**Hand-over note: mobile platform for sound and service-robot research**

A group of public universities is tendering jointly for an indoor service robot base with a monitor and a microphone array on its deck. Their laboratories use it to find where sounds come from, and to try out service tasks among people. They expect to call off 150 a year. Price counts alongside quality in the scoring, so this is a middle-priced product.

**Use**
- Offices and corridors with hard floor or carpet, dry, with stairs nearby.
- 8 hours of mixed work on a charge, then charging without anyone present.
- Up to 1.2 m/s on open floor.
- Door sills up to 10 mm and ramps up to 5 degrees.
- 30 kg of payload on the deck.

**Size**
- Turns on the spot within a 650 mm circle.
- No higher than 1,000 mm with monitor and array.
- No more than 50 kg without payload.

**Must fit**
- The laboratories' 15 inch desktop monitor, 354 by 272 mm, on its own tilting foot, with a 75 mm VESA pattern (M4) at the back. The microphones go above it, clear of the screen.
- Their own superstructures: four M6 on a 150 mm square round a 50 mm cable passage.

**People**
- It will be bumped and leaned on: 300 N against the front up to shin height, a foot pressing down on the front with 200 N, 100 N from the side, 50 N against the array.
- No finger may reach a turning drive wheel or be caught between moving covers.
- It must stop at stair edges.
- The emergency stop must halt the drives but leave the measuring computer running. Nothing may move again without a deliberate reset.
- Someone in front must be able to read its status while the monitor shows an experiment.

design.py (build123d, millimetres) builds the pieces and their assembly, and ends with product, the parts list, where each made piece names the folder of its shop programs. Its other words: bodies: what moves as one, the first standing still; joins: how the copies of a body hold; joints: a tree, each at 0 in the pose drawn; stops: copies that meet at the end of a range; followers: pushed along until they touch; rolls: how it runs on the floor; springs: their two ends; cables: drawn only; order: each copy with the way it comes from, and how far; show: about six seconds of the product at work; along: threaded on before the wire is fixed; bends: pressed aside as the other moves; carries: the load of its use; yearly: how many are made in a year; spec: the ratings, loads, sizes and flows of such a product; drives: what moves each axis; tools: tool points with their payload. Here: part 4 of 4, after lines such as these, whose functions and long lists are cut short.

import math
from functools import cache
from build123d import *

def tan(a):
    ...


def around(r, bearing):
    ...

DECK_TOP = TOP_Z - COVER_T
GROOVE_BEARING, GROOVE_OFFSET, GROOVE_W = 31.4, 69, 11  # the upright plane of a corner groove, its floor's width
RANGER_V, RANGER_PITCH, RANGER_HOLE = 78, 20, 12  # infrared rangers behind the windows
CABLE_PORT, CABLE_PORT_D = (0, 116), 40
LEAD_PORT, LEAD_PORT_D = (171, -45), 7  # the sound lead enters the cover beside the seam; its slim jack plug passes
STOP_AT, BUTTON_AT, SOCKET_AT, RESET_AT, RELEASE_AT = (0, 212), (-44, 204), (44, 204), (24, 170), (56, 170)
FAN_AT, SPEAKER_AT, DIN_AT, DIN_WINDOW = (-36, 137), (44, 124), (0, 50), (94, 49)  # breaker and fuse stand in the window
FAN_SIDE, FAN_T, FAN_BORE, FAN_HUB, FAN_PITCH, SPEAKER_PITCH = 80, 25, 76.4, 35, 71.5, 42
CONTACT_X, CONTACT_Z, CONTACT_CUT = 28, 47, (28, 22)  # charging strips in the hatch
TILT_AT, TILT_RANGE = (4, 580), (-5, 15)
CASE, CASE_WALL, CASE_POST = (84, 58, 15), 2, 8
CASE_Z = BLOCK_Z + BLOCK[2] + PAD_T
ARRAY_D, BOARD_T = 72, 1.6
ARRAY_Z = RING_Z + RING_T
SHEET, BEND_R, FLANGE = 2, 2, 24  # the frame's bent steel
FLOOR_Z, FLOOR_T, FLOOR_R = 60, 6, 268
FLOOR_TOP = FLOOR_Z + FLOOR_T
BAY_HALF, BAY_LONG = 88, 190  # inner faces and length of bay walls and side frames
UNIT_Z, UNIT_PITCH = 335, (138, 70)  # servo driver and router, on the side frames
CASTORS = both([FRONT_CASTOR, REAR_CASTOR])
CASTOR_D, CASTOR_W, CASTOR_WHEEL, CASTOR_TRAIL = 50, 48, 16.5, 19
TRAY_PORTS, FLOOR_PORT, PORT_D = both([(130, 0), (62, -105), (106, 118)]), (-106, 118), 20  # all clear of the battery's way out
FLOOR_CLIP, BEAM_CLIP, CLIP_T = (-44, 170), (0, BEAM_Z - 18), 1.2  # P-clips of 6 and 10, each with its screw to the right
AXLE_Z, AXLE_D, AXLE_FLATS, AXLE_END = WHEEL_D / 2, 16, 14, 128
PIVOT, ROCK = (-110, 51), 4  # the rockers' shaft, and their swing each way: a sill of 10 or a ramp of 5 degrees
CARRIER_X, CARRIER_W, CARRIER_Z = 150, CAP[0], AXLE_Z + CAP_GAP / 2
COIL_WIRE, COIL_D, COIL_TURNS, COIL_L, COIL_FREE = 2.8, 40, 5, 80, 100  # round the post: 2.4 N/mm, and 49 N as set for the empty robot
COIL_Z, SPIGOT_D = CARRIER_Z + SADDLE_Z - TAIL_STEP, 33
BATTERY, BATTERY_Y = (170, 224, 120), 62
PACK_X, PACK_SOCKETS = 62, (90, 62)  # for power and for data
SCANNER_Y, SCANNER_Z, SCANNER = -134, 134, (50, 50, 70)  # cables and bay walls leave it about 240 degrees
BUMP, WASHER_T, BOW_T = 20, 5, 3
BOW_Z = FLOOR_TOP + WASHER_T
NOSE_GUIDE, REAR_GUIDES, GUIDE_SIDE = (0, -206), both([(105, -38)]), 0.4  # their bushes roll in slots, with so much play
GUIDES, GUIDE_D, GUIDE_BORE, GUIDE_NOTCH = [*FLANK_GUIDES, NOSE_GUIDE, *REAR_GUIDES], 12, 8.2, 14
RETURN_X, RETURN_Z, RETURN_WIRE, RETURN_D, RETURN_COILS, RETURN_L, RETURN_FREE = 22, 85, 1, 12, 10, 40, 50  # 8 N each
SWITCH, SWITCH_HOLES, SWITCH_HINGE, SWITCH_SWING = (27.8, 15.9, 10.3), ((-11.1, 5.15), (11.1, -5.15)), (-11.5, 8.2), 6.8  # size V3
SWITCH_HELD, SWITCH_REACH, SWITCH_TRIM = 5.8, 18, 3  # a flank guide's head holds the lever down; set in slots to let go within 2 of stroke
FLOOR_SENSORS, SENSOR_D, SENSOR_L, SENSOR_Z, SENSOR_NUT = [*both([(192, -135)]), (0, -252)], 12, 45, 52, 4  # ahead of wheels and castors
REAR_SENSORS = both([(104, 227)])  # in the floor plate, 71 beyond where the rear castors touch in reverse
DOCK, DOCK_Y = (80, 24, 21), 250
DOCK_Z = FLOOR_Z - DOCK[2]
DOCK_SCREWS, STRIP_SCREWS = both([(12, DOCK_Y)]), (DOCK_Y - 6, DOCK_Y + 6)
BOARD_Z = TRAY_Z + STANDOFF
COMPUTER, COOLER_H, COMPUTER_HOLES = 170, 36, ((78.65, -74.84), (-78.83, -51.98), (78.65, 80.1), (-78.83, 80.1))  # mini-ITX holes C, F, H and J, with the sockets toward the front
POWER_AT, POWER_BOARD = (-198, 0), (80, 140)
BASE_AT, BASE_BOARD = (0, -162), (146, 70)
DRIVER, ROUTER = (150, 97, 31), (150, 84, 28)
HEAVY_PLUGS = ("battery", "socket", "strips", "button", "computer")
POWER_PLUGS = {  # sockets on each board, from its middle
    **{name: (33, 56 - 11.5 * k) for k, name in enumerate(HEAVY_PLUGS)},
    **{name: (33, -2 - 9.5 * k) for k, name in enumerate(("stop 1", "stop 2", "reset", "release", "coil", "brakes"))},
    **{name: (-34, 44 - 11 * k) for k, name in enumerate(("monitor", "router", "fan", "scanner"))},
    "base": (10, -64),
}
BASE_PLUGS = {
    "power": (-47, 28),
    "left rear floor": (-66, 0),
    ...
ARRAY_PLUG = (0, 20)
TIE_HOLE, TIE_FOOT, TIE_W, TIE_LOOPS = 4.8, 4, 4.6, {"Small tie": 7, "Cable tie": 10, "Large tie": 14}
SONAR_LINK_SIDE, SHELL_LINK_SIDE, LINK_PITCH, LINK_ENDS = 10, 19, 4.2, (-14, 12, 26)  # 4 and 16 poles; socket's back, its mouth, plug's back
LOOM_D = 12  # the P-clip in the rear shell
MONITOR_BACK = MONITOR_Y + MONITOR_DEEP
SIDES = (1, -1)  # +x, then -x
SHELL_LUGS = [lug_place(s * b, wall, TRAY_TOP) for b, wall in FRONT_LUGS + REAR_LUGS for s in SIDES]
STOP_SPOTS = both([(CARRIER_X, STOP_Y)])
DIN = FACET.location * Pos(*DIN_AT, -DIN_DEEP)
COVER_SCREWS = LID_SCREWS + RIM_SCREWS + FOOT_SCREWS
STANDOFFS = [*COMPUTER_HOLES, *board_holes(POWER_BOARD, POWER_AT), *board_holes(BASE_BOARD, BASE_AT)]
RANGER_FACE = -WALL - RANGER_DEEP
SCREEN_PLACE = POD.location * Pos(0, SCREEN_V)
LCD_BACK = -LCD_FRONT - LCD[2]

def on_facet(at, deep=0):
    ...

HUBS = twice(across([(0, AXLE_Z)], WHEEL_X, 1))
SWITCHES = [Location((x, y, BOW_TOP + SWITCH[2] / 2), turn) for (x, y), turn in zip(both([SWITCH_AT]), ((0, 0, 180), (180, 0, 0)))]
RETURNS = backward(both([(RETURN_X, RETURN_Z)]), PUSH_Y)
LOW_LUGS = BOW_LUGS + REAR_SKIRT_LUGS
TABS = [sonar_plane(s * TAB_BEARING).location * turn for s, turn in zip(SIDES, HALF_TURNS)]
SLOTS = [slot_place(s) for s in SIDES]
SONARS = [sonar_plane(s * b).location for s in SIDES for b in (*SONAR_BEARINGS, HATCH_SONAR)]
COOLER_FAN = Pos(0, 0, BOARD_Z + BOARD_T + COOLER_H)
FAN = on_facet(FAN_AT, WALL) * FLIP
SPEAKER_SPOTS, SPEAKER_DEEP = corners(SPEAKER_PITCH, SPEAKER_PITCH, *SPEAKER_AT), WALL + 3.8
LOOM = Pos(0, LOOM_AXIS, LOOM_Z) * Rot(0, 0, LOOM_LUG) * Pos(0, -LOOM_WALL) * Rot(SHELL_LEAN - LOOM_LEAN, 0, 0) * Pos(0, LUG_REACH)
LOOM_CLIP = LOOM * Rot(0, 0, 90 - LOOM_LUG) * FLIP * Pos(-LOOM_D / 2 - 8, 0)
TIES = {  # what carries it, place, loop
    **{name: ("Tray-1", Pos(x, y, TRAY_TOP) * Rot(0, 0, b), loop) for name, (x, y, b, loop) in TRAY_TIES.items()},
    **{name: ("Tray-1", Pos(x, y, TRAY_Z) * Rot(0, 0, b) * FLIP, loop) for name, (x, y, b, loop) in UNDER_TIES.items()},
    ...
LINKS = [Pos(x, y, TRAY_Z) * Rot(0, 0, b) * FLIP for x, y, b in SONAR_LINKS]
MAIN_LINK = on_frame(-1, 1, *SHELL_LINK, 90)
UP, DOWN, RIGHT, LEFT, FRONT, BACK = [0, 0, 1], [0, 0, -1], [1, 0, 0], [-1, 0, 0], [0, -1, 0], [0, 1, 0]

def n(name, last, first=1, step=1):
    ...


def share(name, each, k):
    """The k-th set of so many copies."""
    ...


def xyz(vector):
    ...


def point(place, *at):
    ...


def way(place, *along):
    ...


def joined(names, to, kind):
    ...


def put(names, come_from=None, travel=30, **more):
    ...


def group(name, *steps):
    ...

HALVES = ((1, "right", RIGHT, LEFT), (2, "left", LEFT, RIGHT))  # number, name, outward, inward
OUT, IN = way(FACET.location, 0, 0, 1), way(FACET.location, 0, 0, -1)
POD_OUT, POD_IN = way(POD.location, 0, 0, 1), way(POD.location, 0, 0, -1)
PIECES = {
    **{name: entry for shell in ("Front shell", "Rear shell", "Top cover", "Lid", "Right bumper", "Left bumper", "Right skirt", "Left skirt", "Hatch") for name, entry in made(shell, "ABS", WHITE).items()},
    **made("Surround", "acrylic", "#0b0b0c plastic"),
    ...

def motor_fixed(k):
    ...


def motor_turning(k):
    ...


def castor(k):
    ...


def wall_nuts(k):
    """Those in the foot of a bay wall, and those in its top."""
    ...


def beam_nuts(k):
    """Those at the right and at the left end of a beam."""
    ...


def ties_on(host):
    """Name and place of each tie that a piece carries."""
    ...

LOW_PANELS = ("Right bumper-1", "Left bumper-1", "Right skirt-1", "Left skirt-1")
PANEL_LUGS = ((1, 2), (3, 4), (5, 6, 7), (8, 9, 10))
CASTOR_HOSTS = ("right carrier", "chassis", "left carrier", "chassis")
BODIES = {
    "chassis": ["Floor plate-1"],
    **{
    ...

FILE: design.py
# Glue is solvent cement between ABS pieces, tape under acrylic, foam, buffers, slides and top cover, and silicone at the dock receiver
# Screws go into tapped metal and clinch nuts with medium thread locker
JOINS = [
    *[j for k in (1, 2) for j in joined(sum(wall_nuts(k), []), f"Bay wall-{k}", "press")],
    *[j for k in (1, 2) for j in joined(share("Frame nut", 2, k) + share("Torso nut", 2, k) + share("Unit nut", 4, k), f"Side frame-{k}", "press")],
    *[j for k in (1, 2) for j in joined(sum(beam_nuts(k), []), f"Cross beam-{k}", "press")],
    *joined(n("Rail nut", 4, 3), "Rail bracket-1", "press"),
    ["Clip nut-1", "Cross beam-1", "press"],
    *joined(n("Deck nut", len(COVER_SCREWS)), "Deck plate-1", "press"),
    *joined(n("Standoff", len(STANDOFFS)) + n("Rail nut", 2), "Tray-1", "press"),
    *[[f"Battery pad-{k}", f"Battery clamp-{to}", "glue"] for k, to in enumerate((1, 1, 2), 1)],
    *[[f"Battery slide-{k}", f"Bay wall-{k}", "glue"] for k in (1, 2)],
    *joined(n("Pilot nut", 2), "Bumper carrier-1", "press"),
    *[j for k in (1, 2) for j in joined(share("Pivot bush", 2, k), f"Wheel carrier-{k}", "press")],
    *[[f"Buffer-{k}", to, "glue"] for k, to in enumerate(("Floor plate-1", "Floor plate-1", *n("Stop post", 2), "Spring block-1"), 1)],
    *[[f"Skirt lug-{i}", panel, "glue"] for panel, lugs in zip(LOW_PANELS, PANEL_LUGS) for i in lugs],
    *joined(LOW_PANELS[:2], "Nose brace-1", "glue"),
    *joined(n("Brace insert", 2), "Nose brace-1", "press"),
    *[j for k in (1, 2) for j in [[f"Hatch tab-{k}", LOW_PANELS[k + 1], "glue"], *joined(share("Tab insert", 2, k), f"Hatch tab-{k}", "press")]],
    *joined(n("Top insert", 2), "Top lug-1", "press"),
    *[[f"Skirt insert-{k}", f"Skirt lug-{k}", "press"] for k in range(1, len(LOW_LUGS) + 1)],
    *[[f"Shell insert-{k}", name, "press"] for k, name in enumerate(n("Shell lug", 7) + n("Front lug", 2), 1)],
    ["Top cover-1", "Deck plate-1", "glue"],
    *[j for k in (1, 2) for j in joined([f"Slot window-{k}", f"Ranger holder-{k}"], LOW_PANELS[k - 1], "glue") + joined(share("Sonar", 3, k)[:2], LOW_PANELS[k + 1], "snap")],
    *joined(n("Sonar", 6, 3, 3), "Hatch-1", "snap"),
    *joined([*n("Shell lug", 2), *n("Front lug", 2), "Top lug-1", "Surround-1", *n("Groove strip", 2), *n("Screen rail", 2)], "Front shell-1", "glue"),
    *joined([*n("Shell lug", 7, 3), "Right lap-1", "Left lap-1"], "Rear shell-1", "glue"),
    *joined(["Breaker-1", "Contactor-1", "Fuse holder-1", *n("End stop", 2)], "Rail-1", "clamp"),
    *joined(n("Tray grommet", len(TRAY_PORTS)), "Tray-1", "snap"),
    ["Floor grommet-1", "Floor plate-1", "snap"],
    *[j for host in ("Tray-1", "Bumper carrier-1", "Scanner shelf-1", *n("Side frame", 2)) for j in joined(ties_on(host), host, "snap")],
    *joined(n("Sonar socket", 3), "Tray-1", "snap"),
    ["Shell socket-1", "Side frame-2", "snap"],
    ["Dock receiver-1", "Dock block-1", "glue"],
    ["Lid grommet-1", "Lid-1", "snap"],
    *joined(n("Block insert", 2), "Array block-1", "press"),
    *joined(n("Microphone", 4), "Array board-1", "solder"),
]
JOINTS = [
    *[{"name": f"{side} suspension", "type": "hinge", "on": "chassis", "moves": f"{side} carrier", "at": [s * CARRIER_X, *PIVOT], "axis": RIGHT, "range": [-ROCK, ROCK]} for s, side in zip(SIDES, ("right", "left"))],
    *[{"name": f"{side} wheel", "type": "hinge", "on": f"{side} carrier", "moves": f"{side} wheel", "at": point(HUBS[k - 1], 0, 0, 0), "axis": RIGHT} for k, side, *_ in HALVES],
    *[{"name": f"castor {k} swivel", "type": "hinge", "on": CASTOR_HOSTS[k - 1], "moves": f"castor {k}", "at": [x, y, FLOOR_Z], "axis": UP} for k, (x, y) in enumerate(CASTORS, 1)],
    *[{"name": f"castor wheel {i}", "type": "hinge", "on": f"castor {k}", "moves": f"castor wheel {i}", "at": [x, y + CASTOR_TRAIL, CASTOR_D / 2], "axis": RIGHT} for k, (x, y) in enumerate(CASTORS, 1) for i in (2 * k - 1, 2 * k)],
    {"name": "bumper", "type": "slide", "on": "chassis", "moves": "bumper", "at": [*NOSE_GUIDE, BOW_Z], "axis": BACK, "range": [0, BUMP]},
    *[{"name": f"{side} switch", "type": "hinge", "on": "bumper", "moves": f"{side} lever", "at": point(SWITCHES[k - 1], *SWITCH_HINGE), "axis": way(SWITCHES[k - 1], 0, 0, -1), "range": [-SWITCH_HELD, round(SWITCH_SWING - SWITCH_HELD, 1)]} for k, side, *_ in HALVES],
    {"name": "monitor tilt", "type": "hinge", "on": "chassis", "moves": "monitor", "at": [0, *TILT_AT], "axis": LEFT, "range": list(TILT_RANGE), "holds_by": ["Monitor foot-1", "Monitor-1"]},
    {"name": "stop button", "type": "slide", "on": "chassis", "moves": "stop head", "at": point(on_facet(STOP_AT), 0, 0, 39), "axis": IN, "range": [0, 5]},
    {"name": "fan", "type": "hinge", "on": "chassis", "moves": "fan rotor", "at": point(FAN, 0, 0, 0), "axis": IN},
    {"name": "cooler fan", "type": "hinge", "on": "chassis", "moves": "cooler rotor", "at": point(COOLER_FAN, 0, 0, 0), "axis": UP},
]


def panel_steps(k):
    """The lugs of a bumper half or a skirt."""
    return [*[put(f"Skirt lug-{i}", way(LOW_LUGS[i - 1], 0, 1, 0), 25) for i in PANEL_LUGS[k - 1]], put([f"Skirt insert-{i}" for i in PANEL_LUGS[k - 1]], DOWN, 12)]


def sonars(*numbers):
    return [put(f"Sonar-{i}", way(SONARS[i - 1], 0, 0, 1)) for i in numbers]


def shell_lugs(first, last):
    return [*[put(f"Shell lug-{i}", way(SHELL_LUGS[i - 1], 0, 1, 0), 25) for i in range(first, last + 1)], put(n("Shell insert", last, first), DOWN, 12)]


def tie_steps(host):
    return [put(name, way(place, 0, 0, 1), 12) for name, place in ties_on(host).items()]


ORDER = [
    put("Floor plate-1"),
    *[put(castor(k), DOWN) for k in (2, 4)],
    put([*n("Castor nut", 2), "Floor grommet-1", *n("Buffer", 2), *n("Slide washer", 3), *n("Sensor nut", 8, 7)], UP),
    put(n("Floor sensor", 5, 4), UP, 40),
    put([*n("Sensor nut", 10, 9), "Rocker shaft-1"], DOWN),
    put(n("Shaft screw", 4), UP),
    *[
        step
        for k, side, out, inward in HALVES
        for step in (
            group(f"wall {k}", put(f"Bay wall-{k}"), put(wall_nuts(k)[0], UP, 10), put(wall_nuts(k)[1], DOWN, 10), put(f"Battery slide-{k}", inward)),
            put(f"@wall {k}", UP, 160),
            put(share("Wall screw", 3, k), DOWN),
            put(f"Tongue washer-{k}", UP),
            group(f"{side} rocker", put(f"Wheel carrier-{k}"), put(f"Pivot bush-{2 * k - 1}", RIGHT), put(f"Pivot bush-{2 * k}", LEFT)),
            put(f"@{side} rocker", out, 150),
            put(f"End washer-{k}", out),
            put(f"End screw-{k}", out),
        )
    ],
    group(
        "bumper carrier",
        put("Bumper carrier-1"),
        put(n("Pilot nut", 2), FRONT, 10),
        put(n("Spring pilot", 2), BACK, 15),
        *[put([f"Bumper switch-{k}", f"Switch lever-{k}"], UP) for k in (1, 2)],
        put(n("Switch screw", 4) + n("Sensor nut", 3), UP),
        put(n("Floor sensor", 3), UP, 40),
        put(n("Switch nut", 4) + n("Sensor nut", 6, 4), DOWN),
        *tie_steps("Bumper carrier-1"),
    ),
    put("@bumper carrier", path=[[0, 0, WASHER_T], [0, -220, 0]]),
    put(n("Guide bush", 3), UP, 150),
    *[put(f"Guide bush-{k + 3}", path=[[0, 0, 60], [s * 100, 0, 0]]) for k, s in enumerate(SIDES, 1)],
    put(n("Guide screw", len(GUIDES)), UP, 160),
    put(n("Guide nut", len(GUIDES)), DOWN),
    put(n("Return spring", 2), BACK, 15),
    group("spring block", put("Spring block-1"), put("Buffer-5", FRONT)),
    put("@spring block", BACK, 25),
    put(n("Block screw", 2), UP, 45),
    group("scanner", put("Scanner shelf-1"), put("Scanner-1", UP), put(n("Scanner screw", 2), DOWN, 15), *tie_steps("Scanner shelf-1")),
    put("@scanner", UP, 160),
    put(n("Bracket screw", 2), UP),
    group("clamp 1", put("Battery clamp-1"), put("Battery pad-1", DOWN), put("Battery pad-2", FRONT)),
    group("clamp 2", put("Battery clamp-2"), put("Battery pad-3", BACK)),
    put("@clamp 2", UP, 160),
    put(n("Clamp screw", 2), UP),
    *[
        step
        for k, side, *_ in HALVES
        for step in (
            put([f"Castor arm-{k}", f"Rocker spring-{k}"], UP, 60),
            put(share("Arm screw", 4, k), UP),
            group(f"{side} stop", put(f"Stop post-{k}"), put(f"Buffer-{k + 2}", DOWN, 70), put(f"Spring seat-{k}", UP), put(f"Seat nut-{k}", UP)),
            put(f"@{side} stop", UP, 130),
            put([f"Post screw-{k}", f"Castor post-{k}"], DOWN, 60),
            put(f"Castor screw-{k}", UP),
            put(castor(2 * k - 1), DOWN),
            put(motor_fixed(k) + motor_turning(k), DOWN, 150),
            put(f"Axle cap-{k}", DOWN, 40),
            put(share("Cap screw", 4, k), DOWN, 40),
            put(f"Wheel guard-{k}", UP, 100),
            put(share("Guard screw", 2, k), UP),
        )
    ],
    group("tray", put("Tray-1"), put(n("Standoff", len(STANDOFFS)) + n("Rail nut", 2), DOWN, 15), put(n("Tray grommet", len(TRAY_PORTS)), UP, 15), *tie_steps("Tray-1"), *[put([f"Sonar socket-{k}", f"Sonar plug-{k}"], DOWN, 12) for k in (1, 2, 3)]),
    put("@tray", UP),
    put(n("Post screw", 4, 3), UP),
    put(["Computer-1", "Computer cooler-1", "Cooler fan-1", "Cooler rotor-1", "Cooler guard-1"], UP),
    group("rail", put("Rail bracket-1"), put(n("Rail nut", 4, 3), IN, 10), put("Rail-1", OUT), put(n("Rail screw", 4, 3), OUT)),
    put("@rail", UP),
    put(["Power board-1", "Base board-1"], UP),
    put(n("Board screw", len(STANDOFFS)) + n("Rail screw", 2), UP, 45),
    *[put(name, LEFT, 130) for name in ("End stop-2", "Breaker-1", "Contactor-1", "Fuse holder-1", "End stop-1")],
    *[
        step
        for k, side, out, inward in HALVES
        for step in (
            group(f"{side} frame", put(f"Side frame-{k}"), put(share("Frame nut", 2, k) + share("Torso nut", 2, k), DOWN, 10), put(share("Unit nut", 4, k), inward, 10), *tie_steps(f"Side frame-{k}")),
            put(f"@{side} frame", UP, 90),
            put(share("Frame screw", 3, k), UP),
            put(("Servo driver-1", "Router-1")[k - 1], out),
            put(share("Unit screw", 4, k), out, 45),
        )
    ],
    *[step for k, come_from in ((1, BACK), (2, FRONT)) for step in (group(f"beam {k}", put(f"Cross beam-{k}"), put(beam_nuts(k)[0], LEFT, 10), put(beam_nuts(k)[1], RIGHT, 10), *[put("Clip nut-1", FRONT, 10)] * (k == 1)), put(f"@beam {k}", come_from, 40))],
    *[put(share("Beam screw", 4, k), out) for k, _, out, _ in HALVES],
    put(["Shell socket-1", "Shell plug-1"], LEFT, 12),
    put("Beam clip-1", BACK),
    put("Clip screw-1", BACK),
    put("Floor clip-1", DOWN),
    put("Clip screw-2", DOWN),
    group("deck", put("Deck plate-1"), put(n("Deck nut", len(COVER_SCREWS)), DOWN, 10)),
    put("@deck", UP),
    put(n("Deck screw", 4), UP),
    put("Top cover-1", UP),
    group(
        "front shell",
        put("Front shell-1"),
        *shell_lugs(1, 2),
        put(n("Front lug", 2), BACK, 25),
        put(n("Shell insert", 9, 8), DOWN, 12),
        put(n("Screen rail", 2), POD_IN),
        put("Screen-1", POD_IN),
        put(n("Screen screw", 4), POD_IN, 15),
        group("top lug", put("Top lug-1"), put(n("Top insert", 2), UP, 12)),
        put("@top lug", BACK),
        put("Surround-1", POD_OUT),
        *[put(f"Groove strip-{k}", [*xyz(around(1, s * GROOVE_BEARING)), 0]) for k, s in enumerate(SIDES, 1)],
    ),
    put("@front shell", FRONT, 400),
    put(n("Shell screw", 2) + n("Shell screw", 8, 7), DOWN, 15),
    put(n("Top screw", 2), UP),
    group(
        "rear shell",
        put("Rear shell-1"),
        *shell_lugs(3, 6),
        put("Shell lug-7", way(LOOM, 0, 1, 0), 25),
        *[put(name, way(LOOM, 0, 0, -1), 15) for name in ("Shell insert-7", "Loom clip-1", "Loom screw-1")],
        put("Right lap-1", LEFT),
        put("Left lap-1", RIGHT),
        put(["Stop button-1", "Stop head-1"], OUT),
        put("Stop nut-1", IN),
        put("Stop contacts-1", IN),
        put(["Power button-1", "Reset button-1", "Release button-1", *n("Fan screw", 4), *n("Speaker screw", 4)], OUT, 45),
        put(["Button nut-1", *n("Panel nut", 2), "Charge socket-1", *n("Speaker spacer", 4)], IN, 40),
        put("Socket nut-1", OUT),
        put(["Fan-1", "Fan rotor-1"], IN),
        put(["Fan guard-1", "Loudspeaker-1"], IN),
        put(n("Fan nut", 4) + n("Speaker nut", 4), IN, 15),
    ),
    put("@rear shell", BACK, 350),  # its plug is latched first; the leads reach
    put(n("Shell screw", 6, 3), DOWN, 15),
    put(n("Rim screw", 4), UP),
    put("Battery-1", BACK, 390),  # plugged in with the breaker off
    put("@clamp 1", BACK, 180),
    put(n("Thumb screw", 2), UP, 12),
    group("dock", put("Dock block-1"), put("Dock receiver-1", BACK), put(n("Charging strip", 2), DOWN), put(n("Strip screw", 4), DOWN)),
    put("@dock", DOWN),
    put(n("Dock screw", 2), DOWN),
    *[
        step
        for k, (s, tab) in enumerate(zip(SIDES, TABS), 1)
        for step in (
            group(f"panel {k + 2}", put(LOW_PANELS[k + 1]), *panel_steps(k + 2), put(f"Hatch tab-{k}", way(tab, 0, 0, -1), 20), put(share("Tab insert", 2, k), way(tab, 0, 0, 1), 12), *sonars(3 * k - 2, 3 * k - 1)),
            put(f"@panel {k + 2}", [*xyz(around(1, s * 120)), 0], 120),
        )
    ],
    put(n("Skirt screw", 6), DOWN, 60),
    *[
        group(f"panel {k}", put(LOW_PANELS[k - 1]), *panel_steps(k), put(f"Slot window-{k}", way(slot, 0, 0, 1)), *[put(names, way(slot, 0, 0, -1), 20) for names in (f"Ranger holder-{k}", f"Ranger-{k}", share("Ranger screw", 2, k))])
        for k, slot in enumerate(SLOTS, 1)
    ],
    group("bumper shell", put("Nose brace-1"), put(n("Brace insert", 2), DOWN, 12), put("@panel 1", FRONT, 60), put("@panel 2", FRONT, 60)),
    put("@bumper shell", FRONT, 220),
    put(n("Bumper screw", 6), DOWN, 50),
    group("hatch", put("Hatch-1"), *sonars(3, 6)),
    put("@hatch", BACK, 80),
    *[put(share("Hatch screw", 2, k), way(tab, 0, 0, 1)) for k, tab in enumerate(TABS, 1)],
    put("Lid-1", UP),
    put([*n("Lid screw", 4), "Lid grommet-1"], UP),
    put(["Monitor foot-1", "Monitor-1", "Monitor panel-1"], UP),
    put(n("Foot screw", 2), UP),
    group(
        "array",
        put("Array case-1"),
        put("Sound processor-1", UP),
        put("Array ring-1", UP),
        put(n("Leg screw", 4), DOWN),
        group("array board", put("Array board-1"), put(n("Microphone", 4), UP, 10)),
        put("@array board", UP),
        put(n("Array screw", 4), UP),
        put("Array pad-1", DOWN),
        put("Array block-1", DOWN),
        put(n("Case screw", 2), DOWN, 45),
        put(n("Block insert", 2), BACK),
        put("Mast-1", BACK),
        put(n("Mast screw", 6, 5), BACK),
    ),
    put("@array", BACK, 70),
    put(n("Mast screw", 4), BACK),
]


LOOPS = {  # middle and size of each tie's or clip's loop, and the leads that lie in it
    **{name: (place * Pos(0, 0, TIE_FOOT + loop / 2), loop, []) for name, (_, place, loop) in TIES.items()},
    "loom": (LOOM_CLIP * Pos(0, 0, CLIP_T + LOOM_D / 2), LOOM_D, []),
}


def seat(name, d):
    """Lays a lead into a loop, at the lowest place that is still free."""
    middle, loop, taken = LOOPS[name]
    steps = [k / 4 for k in range(-2 * loop, 2 * loop)]
    u, v = next((u, v) for v in steps for u in steps if math.hypot(u, v) <= (loop - d) / 2 and all(math.dist((u, v), at) >= (d + other) / 2 for at, other in taken))
    taken.append(((u, v), d))
    return Plane(middle * Pos(u, 0, v))


def cable(d, passed, finish="black rubber", moves=None, first=0):
    """A cable round the given corners and through the named loops; so many at its start lie on a moving body."""
    seats = {k: seat(name, d) for k, name in enumerate(passed) if isinstance(name, str)}
    points, through = [seats[k].origin if k in seats else Vector(*p) for k, p in enumerate(passed)], []
    legs = [b - a for a, b in zip(points, points[1:])]
    room = [leg.length / (1 if k in (0, len(legs) - 1) else 2) for k, leg in enumerate(legs)]
    bends = [0, *[0 if k in seats else min(a, b, 60) for k, (a, b) in enumerate(zip(room, room[1:]), 1)], 0]
    ways = [leg.normalized() for leg in legs]
    for k, (leg, along) in enumerate(zip(legs, ways)):
        turn, stations = along.get_angle(ways[k - 1]), []
        if k in seats:
            stations.append((k, points[k], seats[k].y_dir * math.copysign(1, seats[k].y_dir.dot(along + ways[k - 1]))))
        elif k and turn > 45:  # the middle of a bend
            stations.append((k, points[k] + (along - ways[k - 1]).normalized() * bends[k] * tan(turn / 4), (along + ways[k - 1]).normalized()))
        ends = [(k, points[k] + along * bends[k], along), (k + 1, points[k + 1] - along * bends[k + 1], along)]
        stations += [end for end in (ends if leg.length - bends[k] - bends[k + 1] > 2 else ends[k == len(legs) - 1 :][:1]) if end[0] not in seats]
        through += [[moves if corner < first else "chassis", xyz(at), xyz(heading)] for corner, at, heading in stations]
    return {"d": d, "finish": finish, "through": through}


def twin(d, passed, apart):
    """A red and a black lead side by side."""
    return [cable(d, [p if isinstance(p, str) else Vector(*p) + Vector(*apart) * s / 2 for p in passed], finish) for s, finish in zip(SIDES, (RED, "black rubber"))]


def plug(board_at, place, high, rise):
    """Out of an upright socket on a board."""
    x, y = board_at[0] + place[0], board_at[1] + place[1]
    return [(x, y, BOARD_Z + BOARD_T + high), (x, y, rise)]


def power(name, rise, pin=0):
    x, y = POWER_PLUGS[name]
    return plug(POWER_AT, (x + pin, y), 11 if name in HEAVY_PLUGS else 7, rise)


def base(name, rise):
    return plug(BASE_AT, BASE_PLUGS[name], 7, rise)


def port(k, dx, dy, low, high):
    """Upward through a grommet of the tray."""
    x, y = TRAY_PORTS[k]
    return [(x + dx, y + dy, low), (x + dx, y + dy, high)]


def to_computer(x, rise=272, z=236):
    return [(x, -122, rise), (x, -122, z), (x, -COMPUTER / 2, z)]


def to_facet(at, deep):
    return [point(on_facet(at, deep + 30), 0, 0, 0), point(on_facet(at, deep), 0, 0, 0)]


def down_the_lid(dx, dy):
    """Through the lid's grommet and the clip on the cross beam, which takes a pull."""
    x, y, rise = CABLE_PORT[0] + 2 * dx, CABLE_PORT[1] + 2 * dy, 535 - 2 * dx
    clip = (BEAM_CLIP[0] + dx, BAY_LONG / 2 + CLIP_T + 5 + dy)
    return [(x + 55, y, rise), (x, y, rise), (x, y, 478), *[(*clip, BEAM_CLIP[1] + up) for up in (20, -35)]]


def past_the_fan(dx, dy):
    """From that clip along the inside of the right frame, and down to the front."""
    return [*down_the_lid(dx, dy), (BAY_HALF - 9, 92 + 2 * dy, 392), "lid 1", "lid 2", (BAY_HALF - 9, -86 + 2 * dy, 394), "lid 3", (BAY_HALF - 9, -85, 270)]


def under_floor(dx, dz, *in_port):
    """Through the clip under the floor plate, round the castor and up through the floor's grommet."""
    x, y, z = FLOOR_CLIP[0] + dx, FLOOR_CLIP[1], FLOOR_Z - CLIP_T - 3 + dz
    at = (FLOOR_PORT[0] + in_port[0], FLOOR_PORT[1] + in_port[1])
    low = 44 + 1.3 * dx + 2 * dz
    return [(x, y + 18, z), (x, y - 16, z), (x - 22, at[1], low), (*at, low), (*at, 90)]


def sonar_tail(k, up=-2):
    return [point(SONARS[k], 0, up, -20), point(SONARS[k], 0, up, -38)]


def terminal(u, end, high, reach=22):
    """Out of the upper (1) or lower (-1) end of a device on the rail, so far along the rail and above it."""
    return [point(DIN, u, end * 41, high), point(DIN, u, end * (41 + reach), high)]


def off_the_rail(u, end, high, aside):
    """The same, and on along the rail."""
    return [*terminal(u, end, high), terminal(aside, end, high)[1]]


def to_driver(y, low):
    return [(DRIVER_X, y, low), (DRIVER_X, y, DRIVER_LOW)]


def off_the_bumper(name, on_carrier, bow, side, dx, dy, rise):
    """From its ties on the bumper's carrier in a slack bow, through a front grommet and a tie ahead of it, to the base board."""
    k, tie = (1, "right 4") if side > 0 else (4, "left 5")
    over = [(side * 88, -146, 222), tie, (side * 88, -204, 222)]
    return cable(2.5, [*on_carrier, *bow, *port(k, dx, dy, 160, 236), *over, *base(name, rise)[::-1]], GREY, "bumper", len(on_carrier))


def flank_leads(k):
    """Those of switch, ranger and floor sensor on the bumper's right (1) or left (2) flank."""
    s, side, (x, y) = SIDES[k - 1], HALVES[k - 1][1], FLOOR_SENSORS[k - 1]
    tied, bow = [f"{side} inner", (s * 44, -137, 84)], [(s * 46, -140, 122)]
    over_switch = [(s * 122, -146, 94), (s * 96, -137, 94), *tied]
    return [
        off_the_bumper(f"{side} switch", [*[point(SWITCHES[k - 1], out, 1.5, 0) for out in (22, 28)], *tied], bow, s, 0, -5, 256),
        off_the_bumper(f"{side} ranger", [*[point(SLOTS[k - 1], 0, RANGER_V, RANGER_FACE - back) for back in (7.5, 19)], *over_switch], bow, s, s * 4, -3, 248),
        off_the_bumper(f"{side} floor", [(x, y, SENSOR_TOP), (x, y, 114), (s * 178, -156, 104), (s * 166, -166, 82), f"{side} outer", *over_switch], bow, s, s * 5, 1, 242),
    ]


def link_end(place, side, end, pole=(0, 0), reach=20):
    """Out of the back of a break plug's socket (-1) or of its plug (1), at a pole so many pitches from the middle."""
    y = LINK_ENDS[0] if end < 0 else LINK_ENDS[2]
    return [point(place, pole[0] * LINK_PITCH, y + end * out, side / 2 + pole[1] * LINK_PITCH) for out in (0, reach)]


def sonar_link(k, end, u=0):
    return link_end(LINKS[k], SONAR_LINK_SIDE, end, (u, 0), 20 if end > 0 else 11)


def shell_lead(d, device, pole, onward, finish="black rubber"):
    """From a device of the rear shell through the shell's clip and the service loop to the plug, and on from its socket."""
    aside = Vector(*way(MAIN_LINK, pole[0] * LINK_PITCH, 0, pole[1] * LINK_PITCH))
    loop = [Vector(*p) + aside + Vector(0, 0, up * aside.Y) for *p, up in SERVICE_LOOP]
    return [
        cable(d, [*device, "loom", *loop, *link_end(MAIN_LINK, SHELL_LINK_SIDE, 1, pole, 34 + aside.X)[::-1]], finish),
        cable(d, [link_end(MAIN_LINK, SHELL_LINK_SIDE, -1, pole)[0], link_end(MAIN_LINK, SHELL_LINK_SIDE, -1, pole, 8)[1], "shell 1", "shell 2", *onward], finish),
    ]


RED, GREY, BLUE = "red rubber", "grey rubber", "blue rubber"
PLUS, MINUS, MAIN, FUSE = -18, -36, 18, 36  # the breaker's poles, the contactor and the fuse, along the rail
DRIVER_X, DRIVER_LOW, DRIVER_HIGH = BAY_HALF + SHEET + 18, UNIT_Z - DRIVER[1] / 2 - 10, UNIT_Z + DRIVER[1] / 2 + 6
ROUTER_X, ROUTER_LOW = -BAY_HALF - SHEET - 14, UNIT_Z - ROUTER[1] / 2
PACK_Y, (PACK_Z, DATA_Z) = BATTERY_Y + BATTERY[1] / 2 + 12, [FLOOR_TOP + z for z in PACK_SOCKETS]
AXLE_LOOP = [(AXLE_END, 0, AXLE_Z), (99, 0, AXLE_Z), (99, 44, 130), (130, 0, 168)]
SENSOR_TOP = SENSOR_Z + SENSOR_L
USB_Z = CASE_Z + CASE_POST + BOARD_T + 2
SERVICE_LOOP = ((-158, 134, 414, 0), (-170, 136, 285, -1), (-170, 68, 285, 1), (-160, 74, 455, 0))  # hangs beside the left frame, and lets the rear shell come right off
LEFT_RUN, RIGHT_RUN = [(-143, 108, 226), "left 1", "left 2", "left 3", (-146, -116, 220), "left 4"], [(143, 108, 232), "right 1", "right 2", (147, -100, 219), "right 3"]
MOTOR_RUN = ["motor 1", "motor 2", (123, 103, 219), "motor 3"]

# Rails and what they feed
#   25.6 V (29 V at most), 40 A: battery, through the two-pole breaker and the contactor to the servo driver (2 x 15 A, 30 A peak), in 6 mm2 cores.
#     Each hub motor (18 A peak) has one cable for its phases, Hall sensors, encoder and brake, which ends at the driver.
#   25.6 V, 5 A: breaker, 6 A fuse, power board and power button, to the computer (1.4 A), both converters, the contactor's coil (0.13 A)
#     and the brakes (2 x 0.4 A, by way of the driver's brake terminals).
#   Stop: one contact of the stop button drops a latching relay on the power board, the other cuts coil and brakes directly. The springs then
#     close both brakes, as they do with the power off. Only the reset button sets the latch again, and then a second relay, which the base
#     board drives and a plugged-in charger holds off, must close too. The base board reads the latch, and finds a welded contactor by the
#     driver's bus voltage.
#   Brakes: a transistor behind that relay feeds them, on an output of its own of the power board. It opens them only once the driver reports
#     that it holds both wheels, and closes them before the driver lets go; parked on the brakes, driver and encoders stay on.
#     The release button, for pushing the robot by hand, is fed through power button and stop button, and a diode keeps it from feeding back.
#   29 V, 5 A in: charge socket and charging strips, each through a diode of its own on the power board, so that the other stays dead.
#     The base board measures both inlets, and reads charge, current and temperature from the battery over CAN.
#   12 V, 2.5 A: power board to monitor (1.3 A), router (0.3 A), scanner (0.3 A), fan (0.18 A) and both relays (0.07 A).
#   5 V, 2.5 A: power board to the base board, which feeds and reads two rangers, five floor sensors, six sonars, the dock receiver and both
#     bumper switches (closed until hit), commands the servo driver over CAN, and amplifies the computer's line output for the loudspeaker (2.5 W).
#   5 V from USB: computer to the small screen (0.4 A) and the sound processor (0.1 A), which feeds the array board.
#   The computer drives its cooler's fan and both screens, talks to the base board over RS-232, and reaches the scanner through the router.
# Bumper: the base board reads both switches each millisecond, and itself sends the driver a quick stop ahead of all other messages, without
#   the computer. The wheels brake within 0.01 s, at 2.5 m/s2, so that the robot stands as the carrier reaches its buffer.
# Every run is tied to tray, frames or carrier. The rear shell, both skirts and the hatch each have one break plug and a service loop.
# The boards' plugs are keyed by series and pin count, so that no swap shorts the battery. Both stop leads share one plug.
CABLES = [
    # drives
    cable(7, [*AXLE_LOOP, (130, 0, 232), *to_driver(0, 256)], moves="right carrier", first=2),
    cable(7, [*[(-x, y, z) for x, y, z in AXLE_LOOP], (-130, 0, 238), (-130, 103, 220), *MOTOR_RUN, (DRIVER_X + 6, -40, 219), *to_driver(-40, 250)[1:]], moves="left carrier", first=2),
    cable(3, [*power("brakes", 250), (-147, -14, 222), "left 2", "left 1", (-144, 106, 226), *MOTOR_RUN, (DRIVER_X + 12, -52, 216), *to_driver(-52, 248)]),
    cable(5, [(PACK_X + 6, PACK_Y, PACK_Z), (PACK_X + 6, 208, PACK_Z), (109, 208, PACK_Z), *port(2, 3, 2, PACK_Z, 232), "battery", *off_the_rail(MINUS, -1, 26, -96)[::-1]]),
    cable(5, [(PACK_X - 6, PACK_Y, PACK_Z), (PACK_X - 6, 216, PACK_Z + 8), (103, 216, PACK_Z + 8), *port(2, -3, 2, PACK_Z + 8, 234), "battery", *off_the_rail(PLUS, -1, 38, -96)[::-1]], RED),
    cable(5, [*terminal(PLUS, 1, 20), *terminal(MAIN, 1, 20)[::-1]], RED),
    cable(5, [*off_the_rail(MAIN, -1, 14, -84), (92, 130, 246), "mains", (DRIVER_X, 46, 246), to_driver(46, 246)[1]], RED),
    cable(5, [*terminal(MINUS, 1, 20), (70, 140, 330), (100, 124, 256), "mains", (DRIVER_X + 4, 34, 250), to_driver(34, 250)[1]]),
    cable(3, [*base("driver", 262), (92, -100, 280), "driver", (DRIVER_X, -80, 416), (DRIVER_X, -20, 416), (DRIVER_X, -20, DRIVER_HIGH)], GREY),
    cable(3, [(PACK_X, PACK_Y, DATA_Z), (PACK_X, 204, DATA_Z), (100, 204, DATA_Z), *port(2, -3, -4, DATA_Z + 14, 236), *RIGHT_RUN, (84, -146, 244), *base("battery", 256)[::-1]], GREY),
    # supply of the boards and charging
    cable(3, [*terminal(PLUS + 4, 1, 32, 14), *terminal(FUSE, 1, 32, 14)[::-1]], RED),
    cable(3, [*power("battery", 252, -2), (-166, 96, 222), "fuse 1", (-160, 152, 219), "fuse 2", *off_the_rail(FUSE, -1, 26, 84)[::-1]], RED),
    cable(3, [*power("battery", 252, 2), (-162, 96, 220), "fuse 1", (-158, 146, 219), "rail", (24, 146, 220), (30, 146, 356), *terminal(MINUS + 5, 1, 10, 34)[::-1]]),
    *twin(2, [*power("coil", 246), (-149, -8, 222), "left 2", "left 1", (-144, 146, 219), "rail", (-10, 148, 220), (-10, 148, 350), *terminal(10, 1, 42, 18)[::-1]], (2, 0, 0)),
    *[cable(2.5, [(s * CONTACT_X, STRIP_SCREWS[0] - 6, DOCK_Z - 1.5), (s * CONTACT_X, 220, DOCK_Z - 1.5), *under_floor(s * 1.3, -0.9, s * 2, -4), *port(5, s * 2, -4, 190, 234 + s * 2), *LEFT_RUN[:2], (-148, 62, 226), *power("strips", 252 - s * 2, s * 2)[::-1]], RED if s > 0 else "black rubber") for s in SIDES],
    cable(4, [*power("computer", 258), (-66, 40, 258), (-66, 40, BOARD_Z + 14.6)]),
    cable(4, [*power("base", 254), (-146, -120, 220), "left 4", (-92, -148, 224), *base("power", 256)[::-1]]),
    cable(3, [*power("router", 262), (ROUTER_X - 4, 30, 262), (ROUTER_X - 4, 30, ROUTER_LOW)]),
    # rear shell: charge socket, buttons, fan and loudspeaker
    *[
        lead
        for d, at, deep, name, pole in (
            (4, SOCKET_AT, 12, "socket", (1.5, 1.5)),
            (4, BUTTON_AT, 37, "button", (0.5, 1.5)),
            (3, (STOP_AT[0] - 5, STOP_AT[1] - 8), 47, "stop 1", (-0.5, 1.5)),
            (3, (STOP_AT[0] + 5, STOP_AT[1] - 8), 47, "stop 2", (-1.5, 1.5)),
            (3, RESET_AT, 37, "reset", (1.5, 0.5)),
            (3, RELEASE_AT, 37, "release", (0.5, 0.5)),
        )
        for lead in shell_lead(d, [*to_facet(at, deep)[::-1], (-92, 136, 420)], pole, [(-102, 84, 268), *power(name, 262)[::-1]])
    ],
    *[
        lead
        for s, finish in zip(SIDES, (RED, "black rubber"))
        for lead in (
            *shell_lead(1.5, [point(FAN, FAN_SIDE / 2 + out, s - 14, FAN_T - 3) for out in (0, 10)] + [(-30, 150, 396), (-92, 136, 414)], (-1 + s / 2, 0.5), [(-102, 84, 276), *power("fan", 268, s)[::-1]], finish),
            *shell_lead(1.5, [*to_facet((SPEAKER_AT[0] + 14 + s, SPEAKER_AT[1]), SPEAKER_DEEP + 32)[::-1], (-92, 136, 412)], (s / 2, -0.5), [(-104, 84, 250), (-147, 50, 226), *LEFT_RUN[2:], (-70, -150, 250), *base("speaker", 258 + s)[::-1]], finish),
        )
    ],
    # scanner and sensors
    cable(3, [(-SCANNER[0] / 2, SCANNER_Y + 14, SCANNER_Z + 24), (-58, SCANNER_Y + 14, SCANNER_Z + 24), *port(4, 4, 4, 190, 230), "network", (-147, -106, 219), "left 3", (-147, -52, 219), (-150, -40, 256), *power("scanner", 256)[::-1]]),
    cable(4, [(-SCANNER[0] / 2, SCANNER_Y + 18, SCANNER_Z + 10), (-62, SCANNER_Y + 18, SCANNER_Z + 10), *port(4, -1, 5, 190, 234), "network", (-136, -104, 222), (-128, -52, 244), (ROUTER_X, -30, 256), (ROUTER_X, -30, ROUTER_LOW)], BLUE),
    *flank_leads(1),
    *flank_leads(2),
    off_the_bumper("nose floor", [(*FLOOR_SENSORS[2], SENSOR_TOP), (*FLOOR_SENSORS[2], 130), (-30, -204, 130), (-30, -178, 130), (-22, -178, 110), "push", (34, -178, 110)], [(34, -117, 112), "shelf", (-52, -117, 112)], -1, 4, -3, 264),
    *[
        lead
        for s, (k, side, *_), (x, y), run in zip(SIDES, HALVES, REAR_SENSORS, (RIGHT_RUN, LEFT_RUN))
        for lead in (
            cable(2.5, [(x, y, SENSOR_TOP), (x, y, 126), (s * 128, 204, 190), f"{side} rear", (s * 126, 150, 198), *port(3 * k - 1, s * 3, 6 if s < 0 else -5, 180, 240), *run, (s * 92, -150, 236), *base(f"{side} rear floor", 250)[::-1]], GREY),
            cable(3, [*sonar_link(k - 1, -1, -0.5), (s * 135, 120, 176), *port(3 * k - 1, s * 6, -1, 176, 238), *run, (s * 80, -146, 246), *base(f"{side} sonars", 262)[::-1]], GREY),
            cable(3, [*sonar_link(k - 1, 1), (s * 190, 150, 170), (s * 140, 140, 140), (s * 150, 104, 90), *sonar_tail(3 * k - 3, 2)[::-1]], GREY),
            cable(3, [*sonar_tail(3 * k - 3), *sonar_tail(3 * k - 2)[::-1]], GREY),
        )
    ],
    cable(3, [*sonar_link(1, -1, 0.5), (-135, 128, 180), (-106, 140, 180), *sonar_link(2, -1)[::-1]], GREY),
    cable(3, [*sonar_link(2, 1), (-112, 196, 160), (-112, 140, 140), (-100, 150, 96), (-90, 200, 96), *sonar_tail(5)[::-1]], GREY),
    cable(3, [*sonar_tail(5, 2), *sonar_tail(2, 2)[::-1]], GREY),
    cable(2.5, [(0, DOCK_Y - 6, CONTACT_Z), (0, 222, CONTACT_Z), *under_floor(0, 1.5, -1, 4), *port(5, 2, 4, 190, 230), *LEFT_RUN, (-92, -148, 220), "left 5", (-88, -204, 222), *base("dock", 250)[::-1]], GREY),
    # computer
    *[cable(3, [*base(name, 252), (x, -110, 252), (x, -106, 228), (x, -COMPUTER / 2, 228)], GREY) for name, x in (("computer", 4), ("line", -26))],
    cable(2.5, [point(COOLER_FAN, FAN_SIDE / 2, 30, 6), point(COOLER_FAN, 64, 30, 6), (76, 62, 250), (76, 62, BOARD_Z + BOARD_T)]),
    cable(4, [(ROUTER_X, -12, ROUTER_LOW), (ROUTER_X, -12, 250), (-134, -50, 232), (-144, -106, 220), "network", (-92, -106, 220), (-76, -120, 240), (-46, -120, 240), (-46, -COMPUTER / 2, 240)], BLUE),
    *[cable(d, [point(SCREEN_PLACE, x, -36, LCD_BACK - 5), point(SCREEN_PLACE, x, -110, LCD_BACK - 5), (x - 40, -140, 300), (-74, -130, 400), (-79, -85, 400), "screen", (-76, -96, 290), *to_computer(x + 2, 290)]) for d, x in ((5, -15), (3, 15))],
    # through the lid, in loops at the right
    cable(5, [(120, MONITOR_BACK, 610), (120, 46, 610), (196, 50, 578), (226, 50, 535), (208, 62, 503), (150, 108, 512), *past_the_fan(2.4, 0), (68, -124, 270), *to_computer(28, 270)], moves="monitor", first=2),
    cable(4, [(100, MONITOR_BACK, 600), (100, 42, 600), (160, 46, 548), (204, 50, 545), (210, 54, 512), (160, 96, 508), *down_the_lid(-1.8, 2.3), (-96, 112, 370), "shell 2", (-104, 84, 272), *power("monitor", 274)[::-1]], moves="monitor", first=2),
    cable(3.5, [(0, 25, USB_Z), (0, 50, USB_Z), (12, 34, 780), (60, 34, 680), (185, 78, 545), (222, 62, 470), (237, 52, 415), (270, 50, 358), (238, 62, 350), (226, 84, 420), (186, 116, 510), *past_the_fan(-1.8, -2.3), (72, -122, 268), *to_computer(42, 268)], moves="monitor", first=4),
    cable(2.5, [(80, MONITOR_BACK, 598), (80, 36, 598), (112, 38, 525), (150, -4, 516), (*LEAD_PORT, 514), (*LEAD_PORT, 490), (*LEAD_PORT, 460), (104, -88, 400), "driver", (92, -104, 290), *to_computer(52, 262)], moves="monitor", first=2),
    *[cable(1, [(k, ARRAY_PLUG[1], ARRAY_Z - 5.7), (k, ARRAY_PLUG[1], USB_Z + 5), (k - 6, 10 - k, USB_Z + 5), (-15, 8 - k, USB_Z + 2)], GREY, "monitor", 4) for k in (-2.5, -1.5, -0.5, 0.5, 1.5, 2.5)],
]

product = {
    "name": "Service robot base with monitor and microphone array",
    "yearly": 150,
    "pieces": PIECES,
    "bodies": BODIES,
    "joins": JOINS,
    "joints": JOINTS,
    "drives": [{"joint": f"{side} wheel", "by": [f"Motor stator-{k}", f"Motor rotor-{k}"], "rated": 8, "peak": 15, "speed": 1200, "brake": True} for k, side, *_ in HALVES],
    "stops": [
        *[{"joint": f"{side} suspension", "at": end, "between": [f"Wheel carrier-{k}", f"Buffer-{k + up}"]} for k, side, *_ in HALVES for end, up in ((-ROCK, 0), (ROCK, 2))],
        *[{"joint": "bumper", "at": end, "between": ["Bumper carrier-1", "Guide bush-3"]} for end in (0, BUMP)],
    ],
    "followers": [{"joint": f"{side} switch", "between": [f"Switch lever-{k}", f"Guide bush-{k}"], "toward": -1} for k, side, *_ in HALVES],
    "bends": [["Buffer-5", "Bumper carrier-1"]],
    "springs": [
        *[{"copy": f"Return spring-{k}", "from": ["bumper", point(p, 0, 0, 0)], "to": ["chassis", point(p, 0, 0, RETURN_L)]} for k, p in enumerate(RETURNS, 1)],
        *[{"copy": f"Rocker spring-{k}", "from": [f"{side} carrier", [*at, COIL_Z]], "to": ["chassis", [*at, COIL_Z + COIL_L]]} for (k, side, *_), at in zip(HALVES, STOP_SPOTS)],
    ],
    "rolls": {"along": FRONT, "wheels": [*[[f"{side} wheel", f"Tyre-{k}"] for k, side, *_ in HALVES], *[[f"castor wheel {k}", f"Castor wheel-{k}"] for k in range(1, 9)]]},
    "tools": [{"on": "Deck plate-1", "at": [0, 0, DECK_TOP], "payload_kg": 30}],
    "carries": [{"on": ["Lid-1"], "newtons": 300}],
    "cables": CABLES,
    "order": ORDER,
    "show": [
        {"move": {"roll": 500, "fan": 1080}, "seconds": 1.8},
        {"move": {"bumper": BUMP, "roll": 500 + BUMP}, "seconds": 0.3},
        {"move": {"bumper": 0, "roll": 400, **{f"castor {k} swivel": 180 for k in range(1, 5)}}, "seconds": 0.9},
        {"move": {"monitor tilt": TILT_RANGE[1], "fan": 2160}, "seconds": 0.9},
        {"move": {"monitor tilt": 0, "roll": -100}, "seconds": 1.5},
        {"move": {"roll": 0, **{f"castor {k} swivel": 360 for k in range(1, 5)}}, "seconds": 0.9},
    ],
    "spec": {
        "size": [552, None, 894],
        "grams": 44000,
        "volts": 25.6,
        "watts": 80,  # the mean over a working day, with the brakes held open for half of it
        "run_hours": 8,
        "mates": [["Monitor-1", "VESA 75"]],
        "loads": [
            {"on": "Right bumper-1", "newtons": 300, "way": BACK, "at": [50, -272, 80]},  # a collision
            {"on": "Right bumper-1", "newtons": 300, "way": BACK, "at": [50, -270, 135]},  # the same against a shin
            {"on": "Right skirt-1", "newtons": 100, "way": LEFT, "at": [265, -14, 100]},  # a knock beside the wheel
            {"on": "Right bumper-1", "newtons": 200, "way": DOWN, "at": [50, -255, 149]},  # a foot on the nose
            {"on": "Array block-1", "newtons": 50, "way": BACK},
        ],
    },
}
